## Background
Survey offices and clinics in country without good roads want to send instruments or small goods by air from any clearing. We are a small firm that builds aircraft to order for single customers, about 30 a year. We need an electric tilt-rotor cargo drone: it rises and lands upright, and crosses country on a wing. Its first cargo is a laser scanner with its recorder. Other loads will follow.

## Goals
- Carry up to 2 kg.
- Stay up for one hour on a charge, and cover 50 km.
- Let one person change the load in the field within 10 minutes.
- Stop all propellers by a switch on the aircraft or by radio, each working without the other.

## Constraints
- Take-off mass at most 16 kg.
- Span at most 4 m. It travels in a van, with no piece longer than 2.1 m.
- It must bear 3 g in gusts and turns, and a level touchdown at 0.5 m/s.
- It stands on mown grass up to 80 mm high, which the propellers must clear.
- It works from -10 to +40 °C.
- The scanner is 103 mm across and 72 mm long. Its base has a central 1/4-20 thread and two 4 mm dowels, 88.9 mm apart. It must see the whole lower half of its surroundings.
- The recorder measures 78 x 38 x 100 mm, with four M3 threads on 60 x 22 mm in one end. It stays rigidly fixed to the scanner. Together they weigh 1.2 kg and draw 11 W at 12 V.

The designer's answer:

## An hour aloft against two minutes of hover
I plan for 14 kg at take-off and size the structure for the limit of 16 kg. Cruise is 18 m/s. With a lift-to-drag ratio of 12, drag is 137 N / 12 = 11.4 N. At 55 % drive efficiency that asks 375 W, plus about 25 W for electronics.

Hover decides the motors. At 16 kg the four rotors lift 39 N each on average, and the front pair, nearer the balance point, 42 N. A 0.44 m front propeller then needs 440 W in theory, or about 740 W at 60 % efficiency. The motors are 1.3 kW outrunners.

Two 335 Wh packs give 536 Wh at 80 % use. Two minutes of hover at 14 kg, at about 2.1 kW, take 70 Wh, and the other 466 Wh last nearly 1.2 hours at 400 W.

A 3.5 m span suits this. At 2.5 m, induced drag would rise from about 2.9 to 5.7 N, which adds a quarter to the total drag.

## Four rotors tilt, and two fold
The rotors stand at the ends of two wing nacelles, 592 mm from the centre line, with 596 mm between front and rear pivots. All four tilt. In cruise the front pair pulls, and the rear pair points aft and stops.

Tilting only the front pair would save two drives. It would leave two upright motors in the airflow, each with about 0.0033 m² of face including its shaft and hub: 0.0033 m² x 198 Pa = 0.7 N apiece.

Stopped rear blades must fold. One blade has 0.0064 m² of face. Across the flow it would drag 1.5 N, and four would add 6 N, half the aircraft's drag. So each hangs on a 5 mm shoulder screw. Spin opens it and the airflow shuts it. A ball plunger holds it open at rest with 38 N mm, against 18 N mm from its weight.

In hover the rear rotors point down and turn against the front pair. Tilting left against right gives yaw.

## A tilt drive that does not carry thrust
The thrust line crosses the pivot, so the servo holds mainly weight. About 0.5 kg at 70 mm makes 0.34 N m, or 1.0 N m at 3 g. The servo gives 1.5 N m steady and 4.5 N m peak, through equal 22 mm cranks and a ball-ended link.

The cradle is milled from 7075 and turns on 6 mm pins in flanged 6 x 13 x 5 bearings. Two laser-cut 3 mm cheeks hold these. A hardened 4 mm pin meets horns on one cheek 1 degree beyond each end of travel. The unit is built on the bench, slides into the nacelle and is drawn tight by one M4 screw. Cap and blades follow from outside.

## A spar that parts at the nacelles
At 3 g and 16 kg each half wing lifts 235 N. Without relief from the wing's own masses, the moment at the fuselage is 235 N x 0.74 m = 174 N m. A 20 x 20 x 1.5 mm box has a section modulus of 637 mm³, so it sees 273 MPa. That is the yield of 6061. The inner spar is therefore 7075, with nearly twice that strength.

Outboard, 6061 is enough for the first 400 mm: about 65 N m at the nacelle makes 102 MPa in the same section. A square tube cannot follow the thinning wing to its tip, so a tapered 2.5 mm blade of 7075 takes over. Where it leaves its wedges it carries 24 N m on 118 mm³, or 203 MPa.

A milled joiner reaches 150 mm into each spar. One M4 bolt per side locks nacelle, joiner and inner spar together.

## Shells for thirty aircraft a year
Carbon laminate would be lighter and stiffer, but every shell would need lay-up by hand. I form the wing skins from 0.8 mm ASA and the fuselage halves from 1.3 mm, then trim them on a router. The spars carry the bending. Rigid foam stiffeners, 46 to 58 mm apart in the inner wing, keep the skins from buckling. Most ribs are laser-cut plywood.

Compact shapes with sockets, bosses and hollow walls are sintered in nylon: nacelle shells, nose, tail, control surfaces and frames.

ASA grows more than aluminium. Over 0.54 m and 30 K the difference is about 1.2 mm. In full sun it comes to about 2.1 mm, if the skin warms from 20 to 65 °C and the spar only to 40 °C. So the inner skins are fast to the spar only near the fuselage, and have 2.5 mm of room at each end.

## Power stays in the nacelle
A pack in each nacelle keeps hover current, about 29 A a side at 16 kg, off the wing. Its weight also relieves the spar. In the fuselage both packs would add bending and long heavy leads.

Controllers and power module sit on aluminium plates bonded to two 1.5 mm longerons, which take their heat and carry the rotors' lift to the spars. Motor leads cross each pivot as a sleeved loop close to the axis, held by a clip clear of the moving cap. Only the trunk lead goes to the fuselage, with 12 V, 7.4 V, data and the arming line.

That line passes the arming switch, and the radio command grounds it. Without it, gates in both nacelles block the motor pulses.

## The load sits far forward
The payload rides in a removable nose, where the fuselage leaves the scanner's view free. The front propellers turn in the same plane, though, and their lower tips cross that view down to 9 degrees below level on each side. Scanner and recorder share one 2.5 mm plate on rubber dampers. A catch holds the nose while four screws go in, and two plugs connect it.

Going from 1.2 to 2 kg adds 0.8 kg x 370 mm = 296 kg mm ahead of the balance point. Moving both packs 80 mm aft returns 3.4 x 80 = 272. The battery trays therefore have three positions, 40 mm apart.

## Small surfaces, small servos
An aileron has 0.04 m² and 55 mm of chord. Its hinge moment is about 198 Pa x 0.04 x 0.055 x 0.4 = 0.17 N m, against 1 N m peak from its servo. The V-tail needs only two surfaces, with 0.5 N m servos. All turn on 1.5 mm spring wires in stainless tubes.

## Feet that give way first
Two splayed nylon legs and a skid under the tail carry the aircraft. A touchdown at 0.5 m/s puts about 350 N on each leg, which gives 36 MPa at its root against about 45 MPa of strength. In a harder drop the leg breaks, and one bolt changes it. But 45 / 36 is a factor of 1.25 where aircraft structure takes 1.5, and a broken leg can drop a turning rear blade onto the ground. The legs need a material that is stronger but hardly stiffer, to be worked out and tested: a stiff leg lands harder and could break the gear frame before itself.

## Building and opening it
Frames, seam strips and tail cone are bonded into one fuselage half, electronics go in, and the other half closes it. Wings and nacelles are built apart. In the field the inner wing is bolted down, then each nacelle and outer wing slides on and takes its bolt. Packs and plugs are reached through the nacelle hatches, and the autopilot through the wing opening.

## Check against the brief
- **Payload, 2 kg:** met in balance from 1.2 to 2 kg. Lighter loads need ballast up to 1.2 kg. A nose for goods is still to be drawn.
- **One hour, 50 km:** to be tested. The sum gives nearly 1.2 hours and about 75 km at 14 kg, but just under an hour at 16 kg. The aircraft must stay lighter than that, or its packs must hold more.
- **Load change in 10 minutes:** to be tested, also with a load of another weight, for which both packs come out and their trays are moved.
- **Two ways to stop:** met in the circuit; to be tested.
- **Mass, 16 kg:** to be weighed. The estimate is 14 kg with the scanner, or 14.8 kg with a 2 kg load. If the four motors of 0.28 kg become half as heavy again, they add 0.56 kg, which makes about 15.4 kg with a 2 kg load.
- **Span, 4 m:** met, 3.5 m.
- **Longest piece, 2.1 m:** met, 1.90 m for the fuselage with its probe. A nose 0.22 m longer would make that 2.12 m, so it would have to travel apart.
- **3 g:** met by the spars. Skins and bonds are to be tested.
- **Touchdown at 0.5 m/s:** missed by the present legs, with a factor of 1.25 instead of 1.5. Stronger ones are to be tested.
- **Grass, 80 mm:** met. The rear blades clear the ground by more than 100 mm, and by nearly 90 mm at full yaw.
- **-10 to +40 °C:** to be tested. The inner skins have 2.5 mm of room at each end, against about 2.1 mm of growth in full sun. Lithium-ion packs give less in the cold: what is left of the hour at -10 °C has to be worked out from their data, and decides whether they must be warmed before take-off.
- **Scanner and recorder:** the mounting is met, on their own threads. So is the supply: 11 W / 12 V = 0.92 A, through a 2 A fuse. The full view is missed: the window wraps the lower half, but the turning front propellers cross its uppermost 9 degrees on each side. The scanner must move about 0.22 m forward to clear them, since 16 channels usually fan out 15 degrees aft and the blades cross its view up to 0.77 m away. That means a longer nose, for the scanner only, and a new balance: 1.2 kg x 220 mm = 264 kg mm takes nearly all of the packs' 272, before the longer shell's own weight. Or would the buyer do without those 9 degrees?

The weakest point is hover torque. With an even share of 39 N at 16 kg, a rear rotor needs about 590 W at an estimated 4,600 rpm, or 1.2 N m. The motor gives 0.9 steady and 1.5 peak. Hover must stay short. The thrust in reserve, about a quarter at 16 kg or 40 % at 14 kg, is to be tested, first on the front pair, which carries more than its share. All four motors must become a size that carries the front pair's hover torque steadily, with more in reserve; that size has to be worked out, and it adds mass at the tilt drives. They should grow in length, to pass the nacelle frames, with fuller caps, and with shorter shafts that keep the rear blades above the grass.

The 1.5 mm gap round each tilting cap lets rain in. Water there can stop a rotor in hover. So the controllers are potted, and the power modules and tilt servos are sealed. Controllers and modules give their heat through their metal cases to the cooling plates. The nacelle boards are lacquered and their plugs greased, the packs are splash-proof, and 4 mm holes in the belly drain the bays under them. Whether all this stays dry and cool is to be tested on a running nacelle under a hose. Folded blades must be clicked open by hand before the units tilt on the ground.

The model that follows still has the old motors, legs and scanner position. The first two hold up its release, and so does the scanner's place until the buyer accepts it or it is moved.

design.py (build123d, millimetres) builds the pieces and their assembly, and ends with product, the parts list, where each made piece names the folder of its shop programs. Part 1 of 4:

FILE: design.py
"""Tilt-rotor VTOL cargo drone. x runs toward the left wing tip, y aft from the wing's leading edge, z up from the feet."""

import functools
import math
from bisect import bisect
from collections import namedtuple

from build123d import *


ADD, CUT, KEEP = Mode.ADD, Mode.SUBTRACT, Mode.INTERSECT
X, Y, Z = Vector(1, 0, 0), Vector(0, 1, 0), Vector(0, 0, 1)
SIDES = (-1, 1)  # right, left
FAR = 2000  # reaches past any piece
GLUE = 0.1  # bond line
RIM = 0.15 / 2  # each half shell's share of the bond line between them
SEAM = 0.4  # gap round hatches and covers
SLIDE = 0.2  # on each side of what slides into a printed pocket
LAP, STRIP = 10, 1  # joining strips behind the shells' seams: lap on each side, and thickness
M3_CLEAR, M4_CLEAR, M5_CLEAR, M3_SINK = 3.4, 4.5, 5.5, 6.8
PITCH = {2: 0.4, 2.5: 0.45, 3: 0.5, 4: 0.7, 5: 0.8}  # coarse threads
LEAD_IN, PRESS = 0.3, 0.02
INSERT_LENGTH = {3: 5, 4: 6, 5: 8}  # heat-set inserts, in holes of d + 1

FUSELAGE = (  # y, half width, belly, crown, fullness of the belly
    (-452, 13, 166, 192, 2), (-440, 22, 158, 203, 2), (-420, 33, 147, 218, 2.1), (-390, 46, 132, 237, 2.1),
    (-330, 62, 112, 260, 2.15), (-250, 74, 94, 283, 2.15), (-160, 83, 81, 301, 2.15), (-60, 86, 77, 308, 2.15),
    (50, 82, 85, 304, 2.15), (170, 72, 101, 289, 2.15), (300, 60, 116, 271, 2.15), (450, 49, 128, 251, 2.1),
    (620, 39, 137, 230, 2.1), (800, 32, 141, 212, 2), (1000, 27, 141, 197, 2), (1180, 23, 136, 184, 2),
    (1306, 20, 129, 171, 2), (1324, 16, 131, 165, 2), (1334, 9, 138, 157, 2))
CROWN = 2.3  # the crown is never fuller than this
SHELL, NOSE_WALL, LID_WALL = 1.3, 1.5, 1
NOSE_TIP, NOSE_SEAM, TAIL_SEAM, TAIL_END = FUSELAGE[0][0], -107, 1130, FUSELAGE[-1][0]
NOSE_SCREW_Y, NOSE_SCREW_ZS, SPIGOT_INSET, SPIGOT_PLAY = -86, (132, 252), 4.8, 0.25
CATCH, CATCH_Z, CATCH_BARB, STIRRUP, STIRRUP_YS = (12, 26, 3), 294, 0.8, 20, (NOSE_SEAM + 1, NOSE_SEAM + 8)  # the nose's catch
PROBE_Z, PROBE_D, PROBE_BORE, PROBE_OUT, NOSE_PAD = 179, 6, 6.1, 110, 7
PROBE_HEAD, PROBE_STATIC, PROBE_BARB = (7.5, 26), 20, (2.2, 8)  # diameter and length; the static ports, behind the tip; the barbs
CONE_LENGTH, CONE_D, CONE_TIP, CONE_RADIUS = 60, 22, 9, 280
CONE_STUD, CONE_RELIEF = (10, 14), (7.8, 2.5)  # diameter and length
WINDOW_YS, WINDOW_TOP, LINER_WALL = (-298, -238), 186, 2
SCANNER_Z, SCANNER_BASE, SCANNER_D, SCANNER_LENGTH, SCANNER_BAND = 164, -230, 103, 72, (20, 58)
SCANNER_DOWEL_PITCH, SCANNER_PLATE, SCANNER_SWAY = 88.9, 2.5, 2.5
RECORDER, RECORDER_DROP, RECORDER_PITCH, RECORDER_THREAD = (78, 38, 100), 29, (60, 22), 7  # under the scanner's axis
SCANNER_MOUNTS = [(side * x, z) for x, z in ((58, 203), (30, 250)) for side in SIDES]
DAMPER = 8  # diameter and height
FAIRING_YS, FAIRING_LUGS = (-35, 338), ((-25, 296), (327, 257))  # lugs: y and seat height
VENT_ENDS, VENT_WIDTH = ((355, 225), (411, 219)), 3.4
BOOM_SCREWS, VENT_SCREW = [(371 + 76 * k, 192 - 3 * k) for k in range(5)], (367, 207)
CARRIER_BARS, CARRIER_TOP = (BOOM_SCREWS[0][0] + 20, 480, 640), 187
SPLICE_YS, HOOP_YS, HOOP, TAIL_SPIGOT = (51, 356, 734, 1111), (425, 728, 740, 915, 1090), 6, 25  # ends of the three splices
GEAR_YS, GEAR_TOP, BELLY_PAD_TOP = (-54, 8), 120, 93
LEG_ROOT, LEG_SPLAY, LEG_TANG, LEG_BOLT = (22, 84.5), 46, 21, 10
LEG = ((-LEG_TANG, -46, -1, 13), (10, -46, -1, 13), (45, -37, 4, 12), (85, -19, 12, 10), (105, -6, 17, 8), (113, 3, 17, 6), (116, 8, 14, 3))  # along, front, back, thick
BOARD, BOARD_PITCH, BOARD_THICK, BOARD_HOLE, STANDOFF, TRAY_THICK = 72, 58, 1.6, 3.2, 8, 2
SOCKETS = {  # on the autopilot board: x, y
    "right trunk": (-16, 29.5), "modem": (0, 31), "left trunk": (16, 29.5), "right tail": (-31, 17), "left tail": (31, 17), "receiver": (-31, 5), "compass": (31, 5),
    "range sensor": (-31, -7), "satellite receiver": (31, -7), "arming switch": (-14, -30), "pressure sensor": (0, -30), "scanner": (14, -30)}
SHELF_Z, SHELF_THICK, SHELF_HALF, SHELF_SCREW_X = 135, 3, 34, 26
RANGER_Y, RANGER_SIZE, RANGER_EYE = 38, (22, 24, 16), 5.5
GNSS_Y, SWITCH_Y, SWITCH_DEPTH, FAIRING_PAD = 36, -4, 16, 298
MODEM_Y, RECEIVER_Y, PRESSURE_Z, PROBE_IN = 111, 180, 214, 24
MODEM, RECEIVER, AERIAL, COMPASS, GNSS, PRESSURE = (33, 57, 13), (22, 32, 9), (12, 104, 3), (18, 18, 7), (34, 34, 10), (20, 14, 8)

# ---- Wing and tail panels: x along the span, y along the chord, z square to it
Panel = namedtuple("Panel", "rows camber thickness")  # rows: x, leading edge, trailing edge
Control = namedtuple("Control", "panel hinge link_x rod_slope servo cover screws blisters", defaults=[()])
SPAN, CHORD, WING_Z, INCIDENCE, DIHEDRAL = 3500, 305, 257, 3, 1.8
SKIN, PLY, TUBE_WALL = 0.8, 3, 1
NACELLE_X, KEEL_HALF = 592, 24
GROWTH = 2.5  # room at each end for the inner skins, which slide on the spar as they warm
INNER_HALF, SPAR_HALF, OUTER_ROOT = NACELLE_X - KEEL_HALF - GROWTH, NACELLE_X + KEEL_HALF, NACELLE_X + KEEL_HALF + 1
OUTER_LENGTH, WING_TIP_SEAM, TIP_TONGUE = SPAN / 2 - OUTER_ROOT, 1060, 12
INNER = Panel(((-600, 0, CHORD), (600, 0, CHORD)), 0.025, 0.1)
OUTER = INNER._replace(rows=((0, 0, CHORD), (200, 14, CHORD), (400, 38, CHORD), (600, 68, CHORD), (800, 103, CHORD), (950, 143, CHORD),
                             (WING_TIP_SEAM, 185, CHORD), (1100, 216, 303), (1122, 246, 299), (OUTER_LENGTH, 276, 293)))
SPAR_Y, SPAR_Z, SPAR, SPAR_WALL, OUTER_SPAR = 108, 5.6, 20, 1.5, 400
TUBE_Y, TUBE_Z, TUBE_D, DOWEL_D, DOWEL_SEAT, DOWEL_LENGTH, DOWEL_PLAY = 205, 4.5, 10, 8, 20, 50, 0.2
JOINER, JOINER_REACH, JOINER_POCKET, JOINER_WEB, ROOT_RIB = 16.7, 150, 13, 2, 14
JOINER_BOLT, JOINER_LEAD = NACELLE_X - OUTER_ROOT, 2
BLADE_SPAR_START, BLADE_SPAR_LENGTH, BLADE_SPAR_SWEEP, BLADE_SPAR_THICK = (335, 103.6), 675, 9, 2.5
BLADE_SPAR_SLOPE, WEDGE = math.tan(math.radians(BLADE_SPAR_SWEEP)), 52
WEDGE_X = BLADE_SPAR_START[0] + (SPAR_Y - BLADE_SPAR_START[1]) / BLADE_SPAR_SLOPE
BLADE_SPAR_EDGES = ((0, -2.8, 14), (110, -2.8, 14), (400, -3, 11), (BLADE_SPAR_LENGTH, -1.4, 7))  # along, bottom, top
CABLE_Y, CABLE_Z, CABLE_HOLE = 150, 6, 17  # passes a trunk's plug
WING_BOLT_X, BOLT_RIB, WING_BOLTS = 24, 8, ((60, 30), (235, 16))  # y and length
INNER_RIBS = (150, 300, 440, INNER_HALF - PLY / 2)
AILERON_XS, FLAP_GAP, COVE, FLAP_PLUG = (150, 510, 870), 0.8, 3.5, 7
# A hinge tube is bonded only at the end nearest the horn. It slides in the other end of its flap, and stops short there, so that heat and frost strain nothing
HINGE_WIRE, HINGE_TUBE, HINGE_TUBE_LENGTH, GUIDE_START = 1.5, (2, 0.2), 354, 5  # the tubes' diameter and wall
HINGE_HOLE, WIRE_SEAT = HINGE_TUBE[0] + 2 * GLUE, HINGE_WIRE + 2 * GLUE
WEB_Y, RIB_END = 239, 285
AILERON_WIRE, WIRE_ROOT, WIRE_LEG, WIRE_BEND, WIRE_POINT = 876, 0.2, 10, 3, 0.5
OUTER_RIBS = ((AILERON_XS[0] - PLY / 2 - FLAP_GAP, RIB_END), (265, WEB_Y), (385, WEB_Y), (AILERON_XS[1] - PLY / 2 - FLAP_GAP, 256),
              (690, WEB_Y), (AILERON_XS[2] + PLY / 2 + FLAP_GAP, RIB_END), (975, RIB_END))  # x and rear end
# Stiffeners of rigid foam stand between the skins, so that no panel between the nacelles is over 55 wide
Stiffener = namedtuple("Stiffener", "panel ribs start stop")  # ribs: the x of those that it is slotted into; start, stop: x and y
FOAM, HALF_LAP, NOSE_STRIP, OUTER_RIB_XS = 4, 6, 8, [x for x, _ in OUTER_RIBS]
INNER_START, OUTER_START, GUIDE_LENGTH = WING_BOLT_X + BOLT_RIB / 2 + GLUE, ROOT_RIB + 1, OUTER_RIB_XS[0] + PLY / 2 - GUIDE_START
INNER_STIFFENERS = [Stiffener(INNER, INNER_RIBS, (INNER_START, y), (INNER_RIBS[-1], y)) for y in (42, 88, 136, 188, 246)]
OUTER_STIFFENERS = [Stiffener(OUTER, OUTER_RIB_XS[:ribs], (OUTER_START, first), (OUTER_RIB_XS[ribs - 1], last))
                    for ribs, first, last in ((6, 40, 146), (2, 88, 90), (6, 128, 198), (3, 186, 200), (1, 236, 236))]
TAIL_Y, TAIL_Z, TAIL_DIHEDRAL, TAIL_STUB, TAIL_TIP_SEAM = 1148, 160, 37.5, 40, 400
TAIL = Panel(((0, 0, 144), (100, 1, 144), (200, 6, 143), (320, 14, 137), (TAIL_TIP_SEAM, 31, 129), (440, 55, 122), (460, 80, 117), (468, 99, 113)), 0, 0.095)
TAIL_SPAR_Y, TAIL_SPAR_D, TAIL_SPAR_XS, TAIL_RIBS, TAIL_VENT_Y = 26, 8, (9, 220), (165, 218, 305), 60
TAIL_WIRE_XS = (TAIL_STUB - 8, TAIL_TIP_SEAM + 8)
TAIL_WIRE_FLOAT = 3  # the wire is bonded in the tail cone and slides in the tip, so that heat and frost strain nothing
TAIL_BLEND = ((TAIL_SPAR_XS[0] - 1, 5), (16, 2.8), (24, 1.1), (32, 0.3), (TAIL_STUB, 0))  # x, and how far the root swells there
ROD_LENGTH, HORN, HORN_THICK, ROD_HOLE, PUSHROD = 46, 15, 2, 2.1, 30
SWIVEL, SWIVEL_BALL, SWIVEL_WIDTH, SWIVEL_THREAD = 15, 5, 4, 9  # M2 ball links
# servo: length, height, thickness; cover: x and y ranges
AILERON = Control(OUTER, (250, 4), 455, 3.5, (30, 35.5, 10), ((406, 467), (172, 224)), ((411, 217), (462, 180)))
RUDDERVATOR = Control(TAIL, (102, 0), 99, 0, (23.5, 26.5, 8), ((59, 111), (32, 76)), ((64, 68), (106, 40)), ((65, 50), (90, 46)))
SERVO_NOSE, SERVO_LUG, LUG_THICK = 6, (8, 5.6), 1.5  # output to the case's end; the flat lugs' width and reach
PLUG_BAY, LEAD_WAY, BLISTER = 9.5, (10, 5), (22, 4.5, 2.5)  # beside the servo, and the way for its plug; a blister's length, radius and height

# ---- Nacelles: x from their own centre line
NACELLE = (
    (-258, 17, 278, 312, 2), (-230, 24.5, 269, 321, 2.1), (-190, 31, 258, 333, 2.2), (-146, 35, 247, 342, 2.3),
    (-80, 41, 238, 352, 2.6), (0, 44, 234, 359, 3), (100, 45, 234, 361, 3), (200, 44, 234, 358, 3), (300, 41, 236, 350, 3),
    (385, 37.5, 241, 339, 2.6), (450, 35, 247, 331, 2.3), (500, 31, 254, 323, 2.2), (535, 26, 262, 316, 2.1), (562, 18, 271, 307, 2))
End = namedtuple("End", "way y z tongue relief")  # tongue, relief: where cap and shell end, in degrees round the pivot
FRONT, REAR = End(-1, -146, 295, 122, 128), End(1, 450, 289, 127, 138)
EAR, CAP_GAP, CHIN, CAP_LENGTH, CAP_MOUTH, PIVOT_HOLE = 34, 1.5, 24, 111, 24, 12
TONGUE_HALF, CAP_SHOULDER = 17, 94
HATCH_YS, HATCH_Z = (-20, 324), 296
HATCH_LUGS, HATCH_EAR = ((-22, 345), (316, 336)), 12  # the front screw stands in an ear, ahead of the pack
GRILLE_Y, GRILLE_SLOT, GRILLE_PITCH, NACELLE_SEAM, FLANK_SEAM = -56, (3, 32), 4.2, 112, (2, 241)  # the flank's seam: y and lower end
SCOOP = ((56, 12, 0.2), (72, 15, 2.4), (89, 16, 4.5))  # under each cap: y from the pivot, half width, how far it stands out
KEEL_TOP, KEEL_WALL, KEEL_DECK = 270, 2, 246
LONGERON, LONGERON_END, LONGERON_RAMP, LONGERON_SLOT, LONGERON_SLOTS = 1.5, 260, 40, (24, 13), (36, 68, CABLE_Y, 181, 278)
KEEL_SIDE = KEEL_HALF - LONGERON - GLUE
COOLER_YS, COOLER, COOLER_PITCH = (25, 238, 290), (2 * KEEL_SIDE, 48, 2), 36  # front controller, power module, rear controller
DRAIN_YS, DRAIN_D = (10, 60, 150, 224, 264, 310, 345), 4  # let rain out of the bays between the keel's bars
ESC_SIZE, MODULE_SIZE, PLUG_SIZE, PLUG_POLES = (28, 54, 14), (28, 44, 14), (21, 10, 34), 11  # the plug is an XT90
NODE, NODE_AT, NODE_PITCH, NODE_HOLE = (40, 72), (0, 159.5, 243), (33, 65), 2.5  # the nacelle board
NODE_SOCKETS = {  # on it: x, y
    "front tilt": (-6, -31.5), "front controller": (7, -31.5), "trunk": (-11, -9.5), "aileron": (13, -9.5), "rear tilt": (-13, 17.5), "rear controller": (14, 19), "supply": (0, 29.5)}
TRAY_Z, TRAY_HALF, TRAY_POSTS = 279, 29, [(side * 17.5, y) for y in (85, TUBE_Y) for side in SIDES]
BATTERY, BATTERY_CORNER, BATTERY_Y, END_STOP, STRAP_YS, STRAP_WIDTH = (68, 180, 64), 11, 74, 2.5, (25, 105), 20
# The centre of gravity belongs at y = 126 to 131, 7 % of the chord ahead of the neutral point. The trays stand so much further aft for 1.2, 1.6 and 2 kg in the nose;
# a lighter payload is made up to 1.2 kg by a weight on the scanner's screw
TRIM = (0, 40, 80)
TRAY_SLOPE = 0.8  # the tray falls aft from its front posts, as the hatch does, so that the pack clears the hatch in every position

# ---- Tilt units: x along the pivot, y toward the propeller
TILT_RANGE, REAR_TILT_RANGE = 100, 95  # the rear blades keep 25 from the nacelle's belly
CHEEK_X, CHEEK, CHEEK_ZS, CHEEK_NECK, CHEEK_NOSE = 26.5, 3, (-13, 20.5), 8, 10
BEARING_BORE, BEARING_D, BEARING_WIDTH, BEARING_FLANGE = 6, 13, 5, 1  # F686
BEARING_SEAT = BEARING_D - 0.014  # N7
PIN_HEAD, PIN_HEAD_D, PIN_THREAD, PIN_SOCKET, PIN_STEP = 2.5, 10, 5, 3, 0.4
PIN_RELIEF, PIN_ROOT, PIN_PLAY = 1.6, 3.8, 0.008  # the seat is g6
CRADLE_HALF, CRADLE_ARM, CRADLE_D, CRADLE_TURNED, MOTOR_Y, MOTOR_PLATE = 18, 5.5, 43, 13, 33, 6
PIN_SEAT = CHEEK_X + BEARING_WIDTH - BEARING_FLANGE
PIN_SHOULDER, PIN_LENGTH = PIN_SEAT - CRADLE_HALF - 1.8, PIN_SEAT - CRADLE_HALF + CRADLE_ARM
SPACER_D, SPACER_NOSE, SPACER_FOOT, SPACER_BORE, SPACER_LENGTH = 8, 1.5, 12, 6.1, CHEEK_X - BEARING_FLANGE - CRADLE_HALF
STOP_RADIUS, STOP_D, STOP_LENGTH, STOP_OVERRUN, STOP_ANGLE = 13, 4, 16, 1, -TILT_RANGE / 2
STOP_HORN = TILT_RANGE / 2 + STOP_OVERRUN + math.degrees(math.asin(STOP_D / 2 / STOP_RADIUS))
CRANK, CRANK_ANGLE, LINK = 22, 215, 84
SERVO_X, SERVO_CASE, SERVO_AXIS, SERVO_PITCH, SERVO_ROWS = 1.5, (40.4, 20), 10.1, 49.5, (-5, 5)  # standard servo
BLOCK_THICK, BLOCK_ARM_Z = 8, 14.5
BLOCK_YS = [-LINK + SERVO_AXIS - SERVO_CASE[0] / 2 + way * SERVO_PITCH / 2 for way in (1, -1)]
UNIT_BACK = BLOCK_YS[1] - BLOCK_THICK / 2
GUIDE_Y, FRAME_THICK = -65, 6
CLAMP_PAD, CLAMP_SEAT, CLAMP_THREAD = (12, 22), 32, 7.5  # width and height of the pad on a servo block; the screw that draws it onto the frame
BAY_PLATE, BAY_SCREW_X, BAY_TOP_SCREW, GROMMET_Z, GROMMET_HOLE = 2, 12, (17, 32), 21, 9
BALL_WIDTH, ROD_END, LINK_ROD = 6, 21, 58
MOTOR_D, MOTOR_LENGTH, MOTOR_BOLTS, BELL_BOLTS, BELL_PILOT = 42, 50, 25, 24, 8
MOTOR_LEAD, CLIP_GRIP, CLIP_WALL, CLIP_LENGTH, CLIP_WEB = 6, 0.2, 1.4, 5, 3  # the sleeved lead, and the clip that squeezes it
CAP_SCREW_ANGLES, CAP_SCREW_SEAT, CAP_SCREW_DEPTH = (60, 120), 33, 5.3
SHAFT_LENGTH, SHAFT_FLANGE, SHAFT_D, HUB_PILOT, HUB_PITCH = 30, (30, 3.5), 18, 6, 12
SHAFT_RECESS, PILOT_PLAY, SPINNER_THREAD, HUB_THREAD = 2.5, 0.03, 7.5, 7
YOKE, FORK, TINE, BLADE_PIN_X, BLADE_PIN_D, BLADE_ROOT, HEEL = 12, 7, 3.5, 22, 5, 11, 6.5
PILOT_LENGTH, FORK_FLOOR, SHOULDER, WASHER = YOKE - 1, BLADE_PIN_X - HEEL, FORK + 2 * TINE, (9, 4.3, 0.8)
# A rear blade's angle from the disc, away from the motor: folded, on its open stop, and in hover, where thrust and spin balance clear of that stop
FOLD, OPEN, CONING = 94, -3.5, -2.3
# A sprung ball in the fork's floor holds an open rear blade with 38 N mm: its weight asks 18, and the airflow of cruise folds it with over 100
PLUNGER, PLUNGER_BALL, PLUNGER_STROKE = (5, 6), 3.5, 0.9
PLUNGER_SEAT, PLUNGER_PILOT = (PLUNGER[0] - PRESS, PLUNGER[1]), (PLUNGER[0] - 0.2, PLUNGER[1] + 0.6)  # reamed, and drilled
LOBE, LOBE_RADIUS, LOBE_ANGLE = 1.2, 5.1, 14
SPINNER_D, SPINNER_HEIGHT = 33, 21
# blade rows: along, ahead of and behind the pitch axis, pitch angle, thickness, rake
FRONT_BLADE = ((8, 3, 3, 0, 9, 0), (20, 6, 14, 20, 7, 1), (45, 15, 32, 25, 5, 3), (85, 19, 32, 17, 4, 6), (140, 19, 26, 12, 3, 11), (185, 17, 20, 9, 2.2, 15),
               (195, 15, 16, 8, 1.8, 16), (200, 10, 9, 8, 1.4, 16))
REAR_BLADE = ((8, 3, 3, 0, 9, 0), (18, 6, 18, 12, 7, 0), (32, 12, 42, 20, 5, 0), (60, 13, 34, 20, 4.5, 0), (110, 11, 21, 17, 3.5, 0), (170, 8, 12, 13, 2.5, 0), (218, 5, 7, 10, 1.8, 0), (228, 2, 4, 10, 1.4, 0))
# Every rotor turns counter-clockwise, seen from its hub. In hover the rear pair points down, so its torque cancels the front pair's; tilting left against right gives yaw.
Unit = namedtuple("Unit", "name side end angle")  # angle: of the rotor
UNITS = (Unit("front right", -1, FRONT, 91), Unit("front left", 1, FRONT, 53), Unit("rear right", -1, REAR, 138), Unit("rear left", 1, REAR, 135))

# ---- Frames
WING = Pos(0, 0, WING_Z) * Rot(-INCIDENCE, 0, 0)
TRAY = Pos(0, TRAY_POSTS[0][1], KEEL_TOP) * Rot(-TRAY_SLOPE, 0, 0) * Pos(0, -TRAY_POSTS[0][1], -KEEL_TOP)
MOTOR = Pos(0, MOTOR_Y, 0) * Rot(-90, 0, 0)
LEAD_CLIP = Pos(-24, -40, -18.5) * Rot(0, 0, -25) * Rot(25, 0, 0)  # in a tilt unit's frame; y runs along the motor lead
BLADE_PIN_Z = SHAFT_LENGTH + YOKE / 2


def outer_frame(hand):
    return WING * Pos(hand * OUTER_ROOT, 0, 0) * Rot(0, -hand * DIHEDRAL, 0)


def tail_frame(hand):
    """z is the panel's underside, so hand 1 is the right panel."""
    return Pos(0, TAIL_Y, TAIL_Z) * Rot(0, -hand * (180 - TAIL_DIHEDRAL), 0)


def leg_frame(side):
    return Pos(side * LEG_ROOT[0], 0, LEG_ROOT[1]) * Rot(0, side * LEG_SPLAY, 0)


def unit_frame(end):
    return Pos(0, end.y, end.z) * (Rot(0, 0, 180) if end is FRONT else Rot(0, 180, 0))


def facing(at, way):
    """A place at that point whose z points that way."""
    return Location(Plane(at, z_dir=way))


def point(frame, *at):
    return (frame * Pos(*at)).position


def heading(frame, way):
    return point(frame, *way) - frame.position


def polar(radius, degrees):
    return radius * math.cos(math.radians(degrees)), radius * math.sin(math.radians(degrees))


def about(middle, size):
    return middle - size / 2, middle + size / 2


def spaced(start, stop, step):
    count = max(math.ceil(abs(stop - start) / step), 2)
    return [start + (stop - start) * k / count for k in range(count + 1)]


# ---- Features of the part being built
def block(xs=(-FAR, FAR), ys=(-FAR, FAR), zs=(-FAR, FAR), mode=ADD, frame=Location()):
    low = (min(xs), min(ys), min(zs))
    add(frame * Solid.make_box(max(xs) - low[0], max(ys) - low[1], max(zs) - low[2], Plane(low)), mode=mode)


def boss(at, way, d, length, mode=ADD, frame=Location()):
    add(frame * Solid.make_cylinder(d / 2, length, Plane(at, z_dir=way)), mode=mode)


def hole(at, way, d, depth, frame=Location()):
    boss(at, way, d, depth, CUT, frame)


def insert_hole(at, way, d, frame=Location()):
    hole(at, way, d + 1, INSERT_LENGTH[d] + 1.5, frame)


def drilled(at, way, d, depth, frame=Location()):
    """A blind hole that ends in the drill's point."""
    hole(at, way, d, depth, frame)
    add(frame * Solid.make_cone(d / 2, 0.1, 0.3 * (d - 0.2), Plane(Vector(at) + way * depth, z_dir=way)), mode=CUT)


def tapped(at, way, d, depth, frame=Location()):
    drilled(at, way, d - PITCH[d], depth + 2 * PITCH[d], frame)
    hole(at, way, d, depth, frame)


def lead_in(at, way, d):
    add(Solid.make_cone(d / 2 + LEAD_IN, d / 2 - LEAD_IN, 2 * LEAD_IN, Plane(at, z_dir=way)), mode=CUT)


def across(sketch, half=FAR):
    """A side view, drawn in y and z, as a prism along x."""
    return Compound([Solid.extrude(Plane.YZ.offset(-half) * face, X * 2 * half) for face in sketch.faces()])


def handed(part, hand):
    """The piece as drawn, or its mirror image for the other side."""
    return part if hand > 0 else part.mirror(Plane.YZ)


# ---- Flowing bodies
def blend(rows, at):
    """The rows' values at a place, on curves that pass through them and never overshoot."""
    k = min(max(bisect([row[0] for row in rows], at) - 1, 0), len(rows) - 2)
    step = rows[k + 1][0] - rows[k][0]
    t = (at - rows[k][0]) / step
    values = []
    for column in range(1, len(rows[0])):
        rates = [(b[column] - a[column]) / (b[0] - a[0]) for a, b in zip(rows, rows[1:])]
        slopes = [rates[0], *(2 * p * q / (p + q) if p * q > 0 else 0 for p, q in zip(rates, rates[1:])), rates[-1]]
        values.append((1 + 2 * t) * (1 - t) ** 2 * rows[k][column] + t * t * (3 - 2 * t) * rows[k + 1][column]
                      + t * (1 - t) * step * ((1 - t) * slopes[k] - t * slopes[k + 1]))
    return values


def pod_sizes(rows, y, inset):
    """Half width, half height, widest line and belly fullness, that far under the skin."""
    half, low, high, belly = blend(rows, y)
    side, under, over, _ = [inset * math.hypot(1, (b - a) / 2) for a, b in zip(blend(rows, y - 1), blend(rows, y + 1))]
    return half - side, (high - over - low - under) / 2, (high - over + low + under) / 2, belly


def pod_x(rows, y, z, inset=0):
    half, tall, mid, belly = pod_sizes(rows, y, inset)
    power = belly if z < mid else min(belly, CROWN)
    return half * (1 - abs((z - mid) / tall) ** power) ** (1 / power)


def pod_edge(rows, y, inset, side, rim=0):
    """One side of a section, from crown to belly; it stops rim short of the centre plane."""
    half, tall, mid, belly = pod_sizes(rows, y, inset)
    points, count = [], 16
    for k in range(count + 1):
        up, out = polar(1, 180 * k / count)
        power = belly if up < 0 else min(belly, CROWN)
        reach = (abs(up) ** power + abs(out) ** power) ** (-1 / power)
        points.append(Vector(side * max(half * reach * out, rim), y, mid + tall * reach * up))
    pace = X * side * (half * math.pi / count - rim)
    return Edge.make_spline(points, [pace, -pace], parameters=list(range(count + 1)), scale=False)


def closed(first, second):
    """Two curves that run the same way, joined at both ends."""
    ends = [Edge.make_line(first @ t, second @ t) for t in (0, 1) if (first @ t - second @ t).length > 1e-5]
    return Wire([first, *ends[-1:], second, *ends[:-1]])


@functools.cache
def pod(rows, y0, y1, inset=0, step=20):
    return Solid.make_loft([closed(pod_edge(rows, y, inset, 1), pod_edge(rows, y, inset, -1)) for y in spaced(y0, y1, step)])


def pod_half(rows, y0, y1, step):
    return Solid.make_loft([closed(pod_edge(rows, y, 0, 1, RIM), pod_edge(rows, y, SHELL, 1, RIM)) for y in spaced(y0, y1, step)])


def foil_point(panel, x, s, side, out):
    """A point at the share s of the chord, that far outside the skin's inner face."""
    nose, tail = blend(panel.rows, x)

    def inner(root):
        f = root * root
        half = 5 * panel.thickness * (0.2969 * root - 0.126 * f - 0.3516 * f ** 2 + 0.2843 * f ** 3 - 0.1036 * f ** 4)  # NACA four-digit
        return Vector(x, nose + SKIN, 0) + Vector(0, f, panel.camber * f * (1 - f) * (5.6 - 3.2 * f) + side * half) * (tail - nose - SKIN)

    along = (inner(s ** 0.5 + 1e-4) - inner(s ** 0.5 - 1e-4)).normalized()
    return inner(s ** 0.5) + Vector(0, -along.Z * (1 - s ** 4), along.Y) * side * out


def foil_share(panel, x, y, side, out):
    low, high = 0, 1
    for _ in range(30):
        middle = (low + high) / 2
        low, high = (middle, high) if foil_point(panel, x, middle, side, out).Y < y else (low, middle)
    return high


def foil_z(panel, x, y, side, out=SKIN):
    return foil_point(panel, x, foil_share(panel, x, y, side, out), side, out).Z


def foil_edge(panel, x, side, out, to=None, rim=0):
    """The upper or lower curve, from the leading edge to y = to; it stays rim off the chord plane."""
    last, count = foil_share(panel, x, to, side, out) if to else 1, 14
    points = [foil_point(panel, x, last * (k / count) ** 2, side, out) for k in range(count + 1)]
    points = [Vector(p.X, p.Y, side * max(side * p.Z, rim)) if rim else p for p in points]
    return Edge.make_spline(points, parameters=list(range(count + 1)))


def foil_wire(panel, x, out, to=None):
    return closed(foil_edge(panel, x, 1, out, to), foil_edge(panel, x, -1, out, to))


@functools.cache
def foil(panel, x0, x1, out, to=None, step=40):
    return Solid.make_loft([foil_wire(panel, x, out, to) for x in spaced(x0, x1, step)])


def foil_skin(panel, x0, x1, side, step):
    """Its nose has a flat of one thickness, where the flange is cut off"""
    sections = []
    for x in spaced(x0, x1, step):
        outer, inner = foil_edge(panel, x, side, SKIN, rim=SKIN), foil_edge(panel, x, side, 0, rim=RIM)
        sections.append(Wire([outer, Edge.make_line(outer @ 1, inner @ 1), inner, *Wire.make_polygon([inner @ 0, (x, (outer @ 0).Y, side * RIM), outer @ 0], close=False).edges()]))
    return Solid.make_loft(sections)


def foil_room(panel, x0, x1, wall, to):
    """The room inside a printed tip, from behind its solid nose to y = to."""
    sections = []
    for x in spaced(x0, x1, 12):
        start = blend(panel.rows, x)[0] + 9
        sections.append(closed(*(Edge.make_spline([Vector(x, y, foil_z(panel, x, y, side, SKIN - wall)) for y in spaced(start, to, (to - start) / 5.5)], parameters=list(range(7)))
                                 for side in (1, -1))))
    return Solid.make_loft(sections)


def foil_face(panel, x, out, to=None):
    """A section as a side view."""
    return Plane.YZ.offset(x).to_local_coords(Face(foil_wire(panel, x, out, to)))


# ---- Fuselage
@functools.cache
def wing_notch(inset=0):
    """Side view of the opening that the fairing closes."""
    front, back = FAIRING_YS[0] + inset, FAIRING_YS[1] - inset
    slope = math.tan(math.radians(INCIDENCE))
    with BuildSketch() as notch:
        Polygon((front, 400), (front, WING_Z - front * slope + inset), (20, WING_Z - 20 * slope + inset),
                (back, WING_Z - back * slope - 1.5 + inset), (back, 400), align=None)
        fillet([v for v in notch.vertices() if v.Y < WING_Z + 10 and v.X in (front, back)], 6 - inset)
    return notch.sketch


def wing_section(gap):
    """Side view of the inner wing as it sits, with a gap all round."""
    return Pos(0, WING_Z) * Rot(0, 0, -INCIDENCE) * foil_face(INNER, 0, SKIN + gap)


@functools.cache
def fuselage_openings():
    with BuildSketch() as openings:
        add(wing_notch())
        add(wing_section(SEAM))
        with Locations((sum(GEAR_YS) / 2, BELLY_PAD_TOP)):
            RectangleRounded(GEAR_YS[1] - GEAR_YS[0] - 6, 60, 5, align=(Align.CENTER, Align.MAX))
        start, stop = map(Vector, VENT_ENDS)
        with Locations((start + stop) / 2):
            SlotCenterToCenter((stop - start).length, VENT_WIDTH, rotation=math.degrees(math.atan2(stop.Y - start.Y, stop.X - start.X)))
    return openings.sketch


def boom_screw(y, z):
    """Where a carrier screw bears on the left side, and the skin's normal there."""
    x = pod_x(FUSELAGE, y, z)
    return Vector(x, y, z), Vector(1, x - pod_x(FUSELAGE, y + 1, z), x - pod_x(FUSELAGE, y, z + 1)).normalized()


def nose_screw_seat(z):
    return round(pod_x(FUSELAGE, NOSE_SCREW_Y, z) - 6)


def fuselage_holes():
    """Drilled holes of the left half: a point outside, the way in, diameter."""
    return [*((at + normal * 3, -normal, 2.4) for at, normal in (boom_screw(*spot) for spot in (*BOOM_SCREWS, VENT_SCREW))),
            *((Vector(nose_screw_seat(z) + 9, NOSE_SCREW_Y, z), -X, 6.2) for z in NOSE_SCREW_ZS),
            (Vector(RANGER_EYE, RANGER_Y, blend(FUSELAGE, RANGER_Y)[1] - 3), Z, 8)]


def make_fuselage_half(side):
    with BuildPart() as half:
        add(pod_half(FUSELAGE, NOSE_SEAM + SEAM, TAIL_SEAM - GLUE, 35))
        add(across(fuselage_openings()), mode=CUT)
        for at, way, d in fuselage_holes():
            hole(at, way, d, 8)
    return handed(half.part, side)


def window_outline(grow):
    with BuildSketch() as window:
        with Locations((sum(WINDOW_YS) / 2, WINDOW_TOP + grow)):
            RectangleRounded(WINDOW_YS[1] - WINDOW_YS[0] + 2 * grow, 150, 4 + grow, align=(Align.CENTER, Align.MAX))
    return window.sketch


def make_nose():
    damper_y, barb = SCANNER_BASE - DAMPER, STIRRUP_YS[1] + GLUE
    catch_root = barb - CATCH[1]
    with BuildPart() as fittings:
        block(ys=(damper_y - 3, damper_y), zs=(WINDOW_TOP + LINER_WALL + GLUE, FAR))  # scanner bulkhead
        for x, z in SCANNER_MOUNTS:
            boss((x, damper_y, z), -Y, 9, 8)
            insert_hole((x, damper_y, z), -Y, 3)
        hole((0, damper_y - 5, SCANNER_Z), Y, SCANNER_D + 2 * SCANNER_SWAY + 1, 10)
        hole((0, damper_y - 5, 236), Y, 26, 10)
        for z in NOSE_SCREW_ZS:
            for side in SIDES:
                block((side * (nose_screw_seat(z) - 9), side * FAR), (NOSE_SEAM - 8, NOSE_SEAM), about(z, 10))
        block(about(0, CATCH[0]), (catch_root - 8, catch_root), (CATCH_Z, FAR))
        add(pod(FUSELAGE, damper_y - 12, NOSE_SEAM - 1, NOSE_WALL / 2), mode=KEEP)
    with BuildPart() as nose:
        add(pod(FUSELAGE, NOSE_TIP, NOSE_SEAM, 0, 10))
        add(pod(FUSELAGE, NOSE_SEAM - 1, NOSE_SEAM + 9, SPIGOT_INSET))
        add(pod(FUSELAGE, NOSE_TIP + NOSE_PAD, NOSE_SEAM - 2.5, NOSE_WALL, 10), mode=CUT)
        add(pod(FUSELAGE, NOSE_SEAM - 4, NOSE_SEAM + 10, SPIGOT_INSET + NOSE_WALL), mode=CUT)
        add(fittings.part)
        for z in NOSE_SCREW_ZS:
            for side in SIDES:
                face = nose_screw_seat(z) - 2.2
                block((side * (face - 6.5), side * face), (NOSE_SEAM - 6, NOSE_SCREW_Y + 5), about(z, 9))
                insert_hole((side * face, NOSE_SCREW_Y, z), X * -side, 3)
        block(about(0, STIRRUP + 3 * SLIDE), (NOSE_SEAM, FAR), (CATCH_Z, FAR), CUT)  # this gap keys the spigot
        with BuildSketch(Plane.YZ):  # the catch holds the nose until its screws are in, and lets go with a pull of 30 N
            Polygon((catch_root - 1, CATCH_Z), (barb, CATCH_Z), (barb + 0.45, CATCH_Z - CATCH_BARB), (barb + 1.4, CATCH_Z - CATCH_BARB), (barb + 5, CATCH_Z + 1),
                    (barb + 5, CATCH_Z + CATCH[2]), (catch_root - 1, CATCH_Z + CATCH[2]), align=None)
        extrude(amount=CATCH[0] / 2, both=True)
        add(across(window_outline(LINER_WALL + GLUE)), mode=CUT)
        hole((0, NOSE_TIP, PROBE_Z), Y, 10.3, NOSE_PAD)
    return nose.part


def make_window_liner():
    with BuildPart() as liner:
        add(pod(FUSELAGE, WINDOW_YS[0] - 8, WINDOW_YS[1] + 8))
        add(across(window_outline(LINER_WALL)), mode=KEEP)
        add(across(window_outline(0)), mode=CUT)
        hole((0, WINDOW_YS[0] - 10, SCANNER_Z), Y, SCANNER_D + 2 * SCANNER_SWAY, 100)
    return liner.part


def make_probe_cone():
    (stud_d, stud), (root, relief) = CONE_STUD, CONE_RELIEF
    with BuildPart() as cone:
        with BuildSketch(Plane.XZ):
            with BuildLine():
                Polyline((CONE_D / 2, 0), (root / 2, 0), (root / 2, -relief), (stud_d / 2, -relief), (stud_d / 2, 1 - stud), (stud_d / 2 - 1, -stud), (PROBE_BORE / 2, -stud),
                         (PROBE_BORE / 2, CONE_LENGTH), (CONE_TIP / 2, CONE_LENGTH))
                RadiusArc((CONE_TIP / 2, CONE_LENGTH), (CONE_D / 2, 0), CONE_RADIUS)
            make_face()
        revolve(axis=Axis.Z)
    return cone.part


def recorder_spots(drop=0):
    return [(side * RECORDER_PITCH[0] / 2, way * RECORDER_PITCH[1] / 2 - drop) for side in SIDES for way in SIDES]


def make_scanner_plate():
    """The scanner stands on its front, the recorder on its back"""
    with BuildPart() as plate:
        with BuildSketch():
            with BuildSketch(mode=Mode.PRIVATE) as lobes:
                with Locations(*[(x, z - SCANNER_Z) for x, z in SCANNER_MOUNTS], (SCANNER_DOWEL_PITCH / 2, -6), (-SCANNER_DOWEL_PITCH / 2, -6), *recorder_spots(RECORDER_DROP)):
                    Rectangle(14, 16)
            make_hull(lobes.edges())
            fillet(vertices(), 4)
            Circle(6.8 / 2, mode=CUT)  # 1/4-20 screw of the scanner
            with GridLocations(SCANNER_DOWEL_PITCH, 0, 2, 1):
                Circle(4.2 / 2, mode=CUT)
            with Locations(*[(x, z - SCANNER_Z) for x, z in SCANNER_MOUNTS]):
                Circle(M3_CLEAR / 2, mode=CUT)
            with Locations((-24, 28), (24, 28)):
                Circle(17, mode=CUT)
            with Locations((0, 72)):
                Circle(13, mode=CUT)
        extrude(amount=SCANNER_PLATE)
        with Locations(*[(*spot, SCANNER_PLATE) for spot in recorder_spots(RECORDER_DROP)]):
            CounterSinkHole(M3_CLEAR / 2, M3_SINK / 2, SCANNER_PLATE, 90)
    return plate.part


def make_nose_ring():
    """Takes the nose's spigot; the stirrup for its catch bars a nose that comes upside down"""
    with BuildPart() as ring:
        block(ys=(NOSE_SEAM, NOSE_SEAM + 10))
        add(Solid.extrude(Face(closed(*(pod_edge(FUSELAGE, NOSE_SEAM + 9, SPIGOT_INSET - SPIGOT_PLAY, side) for side in SIDES))), Y * -12).moved(Pos(0, 2, 0)), mode=CUT)
        for z in NOSE_SCREW_ZS:
            for side in SIDES:
                seat = nose_screw_seat(z)
                block((side * (seat - 2), side * FAR), (NOSE_SEAM + 9.4, NOSE_SCREW_Y + 6), about(z, 12))
                hole((side * seat, NOSE_SCREW_Y, z), X * side, 6.2, 15)
                hole((side * seat, NOSE_SCREW_Y, z), X * -side, M3_CLEAR, 3)
        block(about(0, STIRRUP), STIRRUP_YS, (CATCH_Z - 3, FAR))
        block(about(0, CATCH[0] + 4 * SLIDE), STIRRUP_YS, (CATCH_Z, CATCH_Z + CATCH[2] + 2), CUT)
        add(pod(FUSELAGE, NOSE_SEAM + SEAM, NOSE_SCREW_Y + 8, SHELL + GLUE), mode=KEEP)
    return ring.part


def leg_wire(along, grow=0):
    front, back, thick = blend(LEG, along)
    return Wire([Edge.make_ellipse((back - front) / 2 + grow, thick / 2 + grow, Plane((along, (front + back) / 2, 0), x_dir=Y, z_dir=X))])


def make_leg(side):
    with BuildPart() as leg:
        add(Solid.extrude(Face(leg_wire(LEG[0][0])), X * (LEG[1][0] - LEG[0][0])))
        add(Solid.make_loft([leg_wire(along) for along in (*spaced(LEG[1][0], LEG[-3][0], 12), 109, 113, LEG[-1][0])]))
        hole((-LEG_BOLT, -60, 0), Y, 4.3, 70)
    return handed(leg.part, side)


def damper_spots():
    return [(side * BOARD_PITCH / 2, sum(GEAR_YS) / 2 + way * BOARD_PITCH / 2) for way in SIDES for side in SIDES]


def ranger_seat():
    return round(blend(FUSELAGE, RANGER_Y)[1] + 8)


def make_gear_frame():
    """Leg sockets, with a pad that lies flush in the belly"""
    front, back = GEAR_YS
    with BuildPart() as pad:
        add(pod(FUSELAGE, front, back))
        with BuildSketch(Plane.YZ):
            with Locations(((front + back) / 2, BELLY_PAD_TOP - SEAM)):
                RectangleRounded(back - front - 6 - 2 * SEAM, 60, 5, align=(Align.CENTER, Align.MAX))
        extrude(amount=100, both=True, mode=KEEP)
        add(pod(FUSELAGE, front - 1, back + 1, 4), mode=CUT)
    with BuildPart() as frame:
        for ys in ((front, front + 4), (back - 4, back)):
            block(ys=ys, zs=(0, GEAR_TOP))
        for side in SIDES:
            block((side * -LEG_TANG - side * 2.5, side * 20), GEAR_YS, (-10.5, 10.5), frame=leg_frame(side))
        for x, y in damper_spots():
            boss((x, y, GEAR_TOP), -Z, 9, 9)
        block(about(0, RANGER_SIZE[0] + 4), about(RANGER_Y, RANGER_SIZE[1] + 2), (0, ranger_seat()))
        block((-8, 8), (back - 1, RANGER_Y), (0, ranger_seat()))
        add(pod(FUSELAGE, front - 6, RANGER_Y + 20, SHELL + GLUE), mode=KEEP)
        add(pad.part)
        for side in SIDES:
            add(leg_frame(side) * handed(Solid.extrude(Face(leg_wire(-LEG_TANG, 0.15)), X * 45), side), mode=CUT)
            hole((side * -LEG_BOLT, front - 1, 0), Y, M4_CLEAR, back - front + 2, leg_frame(side))
            insert_hole((side * -LEG_BOLT, back, 0), -Y, 4, leg_frame(side))
        for x, y in damper_spots():
            insert_hole((x, y, GEAR_TOP), -Z, 3)
        block(about(0, RANGER_SIZE[0] - 2), about(RANGER_Y, 12), mode=CUT)
        hole((0, front - 1, LEG_ROOT[1] + 3.5), Y, 6, back - front + 2)  # lets the powder out
    return frame.part


def wing_bolt_place(side, y, depth):
    """On a wing bolt's axis, that far under the wing."""
    return WING * Pos(side * WING_BOLT_X, y, foil_z(INNER, 0, y, -1) - depth)


def shelf_spots():
    return [(side * SHELF_SCREW_X, y) for y in (WING_BOLTS[0][0] + 16, WING_BOLTS[1][0] - 16) for side in SIDES]


def make_wing_frame(index):
    """A ring whose top beam is the wing's saddle"""
    y = WING_BOLTS[index][0]
    beam = wing_bolt_place(0, y, 0).position.Z - 13
    with BuildPart() as frame:
        block(ys=about(y, 4))
        add(pod(FUSELAGE, y - 4, y + 4, 11), mode=CUT)
        with BuildPart(mode=CUT):  # it straddles the belly splice
            block(about(0, 2 * (LAP + GLUE)), about(y, 6), (0, SHELF_Z))
            add(pod(FUSELAGE, y - 6, y + 6, SHELL + STRIP + 2 * GLUE), mode=CUT)
        block(ys=about(y, 4), zs=(SHELF_Z - 8, SHELF_Z))
        block(ys=(y - 7, y + 6), zs=(beam, FAR))
        for x, spot in shelf_spots()[2 * index:2 * index + 2]:
            block(about(x, 8), (y, spot + math.copysign(4, spot - y)), (SHELF_Z - 9, SHELF_Z))
            hole((x, spot, SHELF_Z), -Z, 2.3, 9)
        add(pod(FUSELAGE, y - 24, y + 24, SHELL + GLUE), mode=KEEP)
        add(WING * foil(INNER, -100, 100, SKIN + GLUE / 2, step=100), mode=CUT)
        block(zs=(0, FAR), mode=CUT, frame=WING)
        for side in SIDES:
            hole((0, 0, 2), -Z, 6, INSERT_LENGTH[5] + 3.5, wing_bolt_place(side, y, 0))
    return frame.part


def make_radio_shelf():
    spots = shelf_spots()
    middle = (spots[0][1] + spots[-1][1]) / 2
    with BuildPart() as shelf:
        with BuildSketch():
            with Locations((0, middle)):
                RectangleRounded(2 * SHELF_HALF, spots[-1][1] - spots[0][1] + 12, 4)
                SlotOverall(40, 12, mode=CUT)
            with Locations(*spots):
                Circle(3.2 / 2, mode=CUT)
        extrude(amount=SHELF_THICK)
    return shelf.part


def make_avionics_tray():
    with BuildPart() as tray:
        with BuildSketch():
            RectangleRounded(BOARD + 2, BOARD + 2, 6)
            RectangleRounded(BOARD_PITCH - 14, BOARD_PITCH - 14, 8, mode=CUT)
            with GridLocations(BOARD_PITCH, BOARD_PITCH, 2, 2):
                Circle(M3_CLEAR / 2, mode=CUT)
        extrude(amount=TRAY_THICK)
    return tray.part


def make_autopilot_board():
    with BuildPart() as board:
        with BuildSketch():
            Rectangle(BOARD, BOARD)
            with GridLocations(BOARD_PITCH, BOARD_PITCH, 2, 2):
                Circle(BOARD_HOLE / 2, mode=CUT)
        extrude(amount=BOARD_THICK)
    return board.part


def seam_strips(index):
    """One length of the strips behind the fuselage's seams, with the hoops that join them; still to be trimmed to the skin."""
    y0, y1 = SPLICE_YS[index] + GLUE, SPLICE_YS[index + 1]
    with BuildPart() as strips:
        block(about(0, 2 * LAP), (y0, y1), (0, FAR if index else SHELF_Z))
        for y in HOOP_YS:
            if y0 < y < y1:
                block(ys=about(y, HOOP))
        add(pod(FUSELAGE, y0 - 6, y1 + 6, SHELL + GLUE + STRIP, 35), mode=CUT)
    return strips.part


def make_belly_splice():
    """Butts on the gear frame, and sets both wing frames between its cleats"""
    with BuildPart() as splice:
        add(seam_strips(0))
        for y, _ in WING_BOLTS:
            for way in SIDES:
                block(about(0, LAP), about(y + way * (3.5 + GLUE), 3), (0, blend(FUSELAGE, y)[1] + 7))
        add(pod(FUSELAGE, SPLICE_YS[0] - 4, SPLICE_YS[1] + 4, SHELL + GLUE, 35), mode=KEEP)
    return splice.part


def make_boom_splice():
    """Its strips end in notches of the tail cone's spigot, which sets the tail level"""
    with BuildPart() as splice:
        add(seam_strips(2))
        add(pod(FUSELAGE, SPLICE_YS[2] - 4, SPLICE_YS[3] + 4, SHELL + GLUE, 35), mode=KEEP)
    return splice.part


def make_boom_carrier():
    """Stiffens the boom, backs its seams, and carries aerial and compass far from the power wiring"""
    (y0, z0), (y1, z1) = BOOM_SCREWS[0], BOOM_SCREWS[-1]
    with BuildPart() as carrier:
        with BuildSketch(Plane.YZ):
            Polygon((y0 - 9, z0 - 6), (y1 + 6, z1 - 6), (y1 + 6, z1 + 8), (y0 + 3, z0 + 6), (y0 + 3, VENT_SCREW[1] + 5), (y0 - 9, VENT_SCREW[1] + 5), align=None)
        extrude(amount=80, both=True)
        add(pod(FUSELAGE, y0 - 14, y1 + 10, SHELL + 2, 35), mode=CUT)
        add(seam_strips(1))
        for y in CARRIER_BARS:
            block(ys=about(y, 14), zs=(CARRIER_TOP - 2, CARRIER_TOP))
        for side in SIDES:
            for at, normal in (boom_screw(*spot) for spot in (*BOOM_SCREWS, VENT_SCREW)):
                at, normal = Vector(side * at.X, at.Y, at.Z), Vector(side * normal.X, normal.Y, normal.Z)
                boss(at, -normal, 6, 7.5)
                hole(at, -normal, 1.7, 8)
        add(pod(FUSELAGE, SPLICE_YS[1] - 4, SPLICE_YS[2] + 4, SHELL + GLUE, 35), mode=KEEP)
    return carrier.part


def make_fairing_lug(index):
    (y, top), edge, way = FAIRING_LUGS[index], FAIRING_YS[index], SIDES[index]
    with BuildPart() as lug:
        block((-14, 14), (edge + way, edge + way * 13), (top - 2, FAR))
        block((-6, 6), (edge + way * 13, y - way * 6), (top - 8, top))
        add(pod(FUSELAGE, edge - 25, edge + 25, SHELL + GLUE), mode=KEEP)
        insert_hole((0, y, top), -Z, 3)
    return lug.part


def make_wing_fairing():
    front, back = FAIRING_YS
    with BuildPart() as fittings:
        for y, top in FAIRING_LUGS:
            boss((0, y, top), Z, 9, 30)
        block((-18, 18), about(GNSS_Y, 36), (FAIRING_PAD, FAR))
        boss((0, SWITCH_Y, FAIRING_PAD), Z, 17, 20)
        add(pod(FUSELAGE, front - 4, back + 4, SHELL / 2, 30), mode=KEEP)
    with BuildPart() as fairing:
        add(pod(FUSELAGE, front - 3, back + 3, 0, 30))
        add(pod(FUSELAGE, front - 5, back + 5, LID_WALL, 30), mode=CUT)
        add(across(wing_notch(SEAM)), mode=KEEP)
        add(across(wing_section(SEAM)), mode=CUT)
        add(fittings.part)
        for y, top in FAIRING_LUGS:
            hole((0, y, top), Z, M3_CLEAR, 30)
            hole((0, y, top + 3), Z, 6.2, 30)
        hole((0, SWITCH_Y, FAIRING_PAD), Z, 8.3, 20)
        hole((0, SWITCH_Y, FAIRING_PAD + 3), Z, 13, 20)
    return fairing.part


# ---- Tail
def skid_seat():
    return 1296, blend(FUSELAGE, 1296)[1] - 0.5

def make_tail_cone():
    """The boom's end with both tail roots."""
    hinge_y, inner = RUDDERVATOR.hinge[0], TAIL_SPAR_XS[0] - 1
    with BuildPart() as cone:
        add(pod(FUSELAGE, TAIL_SEAM, TAIL_END, 0, 7))
        add(pod(FUSELAGE, TAIL_SEAM - TAIL_SPIGOT, TAIL_SEAM + 1, SHELL + GLUE))
        block(about(0, 2 * (LAP + GLUE)), (0, SPLICE_YS[-1] + GLUE), mode=CUT)
        for hand in SIDES:
            add(tail_frame(hand) * handed(Solid.make_loft([foil_wire(TAIL, x, SKIN + swell) for x, swell in TAIL_BLEND]), hand))
        boss((0, *skid_seat()), Z, 11, 4)
        add(pod(FUSELAGE, TAIL_SEAM - TAIL_SPIGOT - 1, TAIL_SEAM + 5, 2 * SHELL + GLUE), mode=CUT)
        add(pod(FUSELAGE, TAIL_SEAM + 3, TAIL_END - 12, SHELL), mode=CUT)
        for hand in SIDES:
            frame = tail_frame(hand)
            add(frame * handed(foil(TAIL, inner - 1, TAIL_STUB - 2.5, -0.6, hinge_y - 6), hand), mode=CUT)
        for hand in SIDES:
            frame = tail_frame(hand)
            boss((0, TAIL_SPAR_Y, 0), X * hand, TAIL_SPAR_D + 5, TAIL_STUB - 1, frame=frame)
        for hand in SIDES:
            frame, face = tail_frame(hand), hand * TAIL_STUB
            hole((face, TAIL_SPAR_Y, 0), X * -hand, TAIL_SPAR_D + 2 * GLUE, TAIL_STUB - TAIL_SPAR_XS[0], frame)
            hole((face, hinge_y, 0), X * -hand, WIRE_SEAT, 9, frame)
            block((face, face - hand * 5), about(lead_way(RUDDERVATOR)[0], LEAD_WAY[0] + 1), about(0, LEAD_WAY[1] + 1), CUT, frame)
    return cone.part


def make_tail_panel(hand):
    """Skins, ribs, rear web and servo bay in one, with a tongue for the tip."""
    root, tip, cove, (bay_xs, bay_ys) = TAIL_STUB + GLUE, TAIL_TIP_SEAM - GLUE, RUDDERVATOR.hinge[0] - COVE, RUDDERVATOR.cover
    web = cove - 2.5
    with BuildPart() as room:
        add(foil(TAIL, root - 1, tip + 1, 0, cove + 1, 30))
        block(ys=(web - 2, web), mode=CUT)
        with BuildSketch():  # the leading edge stays solid
            Polygon((root - 2, -10), (tip + 2, -10), *[(x, blend(TAIL.rows, x)[0] + 3) for x in spaced(tip + 2, root - 2, 40)], align=None)
        extrude(amount=20, both=True, mode=CUT)
        for xs in ((0, root + 2), (tip - 4, FAR), *(about(x, 1.9) for x in (bay_xs[0] - 1.5, bay_xs[1] + 1.5, *TAIL_RIBS))):
            block(xs, (-10, web - 1), mode=CUT)
        block((bay_xs[0] - 2, bay_xs[1] + 2), (bay_ys[0] - 1.6, bay_ys[1] + 2.5), mode=CUT)
    with BuildPart() as panel:
        add(foil(TAIL, root, tip, SKIN, cove, 30))
        add(room.part, mode=CUT)
        block((tip - 1, tip + 6), about(TAIL_VENT_Y + 10, 28), about(0, 4.6))
        hole((0, TAIL_SPAR_Y, 0), X, TAIL_SPAR_D + 2 * GLUE, TAIL_SPAR_XS[1] + 1)
        hole((bay_xs[1] + 1, TAIL_VENT_Y, 0), X, 5, TAIL_RIBS[-1] - bay_xs[1] + 2)  # these let the powder out
        hole((TAIL_STUB - 1, bay_ys[1] + 7, 0), X, 4, bay_xs[1])
        servo_pocket(RUDDERVATOR, 0)
    return handed(panel.part, hand)


def make_tail_tip(hand):
    hinge_y = RUDDERVATOR.hinge[0]
    with BuildPart() as tip:
        add(foil(TAIL, TAIL_TIP_SEAM, TAIL.rows[-1][0], SKIN, step=5))
        add(foil_room(TAIL, TAIL_TIP_SEAM - 1, 440, 1.8, hinge_y - 10), mode=CUT)
        hole((TAIL_TIP_SEAM, hinge_y, 0), X, WIRE_SEAT, TAIL_WIRE_XS[1] + TAIL_WIRE_FLOAT - TAIL_TIP_SEAM)
    return handed(tip.part, hand)


# ---- Control surfaces and their servos
def servo_axis(control):
    back, up = polar(ROD_LENGTH, control.rod_slope)
    return control.hinge[0] - back, control.hinge[1] + up


def cover_outline(control, grow=0):
    xs, ys = control.cover
    with BuildSketch() as outline:
        with Locations((sum(xs) / 2, sum(ys) / 2)):
            RectangleRounded(xs[1] - xs[0] + 2 * grow, ys[1] - ys[0] + 2 * grow, 4 + grow)
    return outline.sketch


def cover_seat(control):
    return servo_axis(control)[1] + control.servo[2] / 2


def lead_way(control):
    y, z = servo_axis(control)
    return y - 12, z


def servo_lugs(control):
    """The holes in a servo's two flat lugs: x and y from its output."""
    length, height, _ = control.servo
    return [(-height / 2, y) for y in (SERVO_NOSE - length - SERVO_LUG[1] / 2, SERVO_NOSE + SERVO_LUG[1] / 2)]


def servo_pocket(control, lead_end):
    """Cuts the cover's seat, the room for the servo with its lugs, arm, plug and lead, and the screws' pilots."""
    (length, height, thick), (y, z), face, seat = control.servo, servo_axis(control), control.link_x - 2, cover_seat(control)
    add(Solid.extrude(cover_outline(control, SEAM).face().moved(Pos(0, 0, seat)), Z * 30), mode=CUT)
    ys, zs = (y + SERVO_NOSE - length - SLIDE, y + SERVO_NOSE + SLIDE), (z - thick / 2 - SLIDE, FAR)
    block((face - height - PLUG_BAY, face + SLIDE), ys, zs, CUT)
    block(about(face - height / 2, SERVO_LUG[0] + 2 * SLIDE), (ys[0] - SERVO_LUG[1], ys[1] + SERVO_LUG[1]), (z - LUG_THICK / 2, FAR), CUT)
    block((face, face + 5.5), about(y, 14), zs, CUT)
    block((lead_end, face - height), *(about(middle, size) for middle, size in zip(lead_way(control), LEAD_WAY)), CUT)
    for x, along in servo_lugs(control):
        hole((face + x, y + along, z - LUG_THICK / 2), -Z, 1.7, 5.5)
    for spot in control.screws:
        hole((*spot, seat), -Z, 1.7, 6)


def make_servo_cover(control, hand):
    (x0, x1), seat = control.cover[0], cover_seat(control)
    with BuildPart() as cover:
        add(foil(control.panel, x0 - 2, x1 + 2, SKIN))
        for x, y in control.blisters:
            length, radius, high = BLISTER
            middle = (x, y, foil_z(control.panel, x, y, 1) + high - radius)
            with BuildSketch(Plane(middle, x_dir=Y)):
                Ellipse(length / 2, radius)
                Rectangle(2 * length, 2 * radius, align=(Align.CENTER, Align.MIN), mode=KEEP)
            revolve(axis=Axis(middle, Y))
        extrude(cover_outline(control).moved(Pos(0, 0, seat)), 30, mode=KEEP)
        block(about(control.link_x + HORN_THICK / 2, HORN_THICK + 1.2), about(servo_axis(control)[0], 15), mode=CUT)
        for spot in control.screws:
            hole((*spot, seat), Z, 2.4, 30)
            hole((*spot, seat + 1.5), Z, 4.8, 30)
    return handed(cover.part, hand)


def flap_wire(control, x, wall, hand=1):
    """A round nose about the hinge, and the foil behind it."""
    (y, z), panel, out = control.hinge, control.panel, SKIN - wall
    end = blend(panel.rows, x)[1] - 16 * wall
    upper, lower = ([Vector(x, at, foil_z(panel, x, at, side, out)) for at in (y, (y + end) / 2, end)] for side in (1, -1))
    nose = Vector(x, y - 0.42 * (upper[0].Z - lower[0].Z + 2 * wall) + wall, z)
    return Wire([Edge.make_three_point_arc(lower[0], nose, upper[0]), Edge.make_three_point_arc(*upper),
                 Edge.make_line(upper[-1], lower[-1]), Edge.make_three_point_arc(*lower[::-1])])


def make_flap(control, x0, x1, hand, lug=0, tongue=0):
    """A hollow control surface, open at its ends behind the hinge; lug: the room for a hinge rib at its outer end; tongue: its reach into the half before it."""
    y, z = control.hinge
    stations = spaced(x0, x1, 60)
    with BuildPart() as room:
        add(Solid.make_loft([flap_wire(control, x, SKIN) for x in (x0 - 1, *stations[1:-1], x1 + 1)]))
        for xs in ((x0 - 2, x0 + FLAP_PLUG), (x1 - FLAP_PLUG - lug, x1 + 2)):
            block(xs, (0, y + (10 if lug else 4)), mode=CUT)
        if tongue:
            block((x0 - 2, x0 + 4), (y + 11, y + 29), mode=CUT)
        if x0 < control.link_x < x1:
            block(about(control.link_x + HORN_THICK / 2, 8), (0, y + 18), mode=CUT)
    with BuildPart() as flap:
        add(Solid.make_loft([flap_wire(control, x, 0) for x in stations]))
        add(room.part, mode=CUT)
        if tongue:
            with BuildPart():
                add(Solid.make_loft([flap_wire(control, x, SKIN + GLUE) for x in (x0 - tongue, x0 + 1)]))
                block(ys=(y + 12, y + 28), mode=KEEP)
        hole((x0 - 1, y, z), X, HINGE_HOLE, x1 - x0 + 2)
        if lug:
            block((x1 - lug, x1 + 1), (0, y + 8.5), mode=CUT)
        if x0 < control.link_x < x1:
            block(about(control.link_x + HORN_THICK / 2, HORN_THICK + 2 * GLUE), (y + 3 - GLUE, y + 15 + GLUE), (z - 1.5, FAR), CUT)
    return handed(flap.part, hand)


def make_aileron(half, hand):
    return make_flap(AILERON, *AILERON_XS[half:half + 2], hand, **({"tongue": LAP} if half else {"lug": PLY + 2 * FLAP_GAP}))


def make_ruddervator(hand):
    return make_flap(RUDDERVATOR, TAIL_STUB + FLAP_GAP, TAIL_TIP_SEAM - FLAP_GAP, hand)
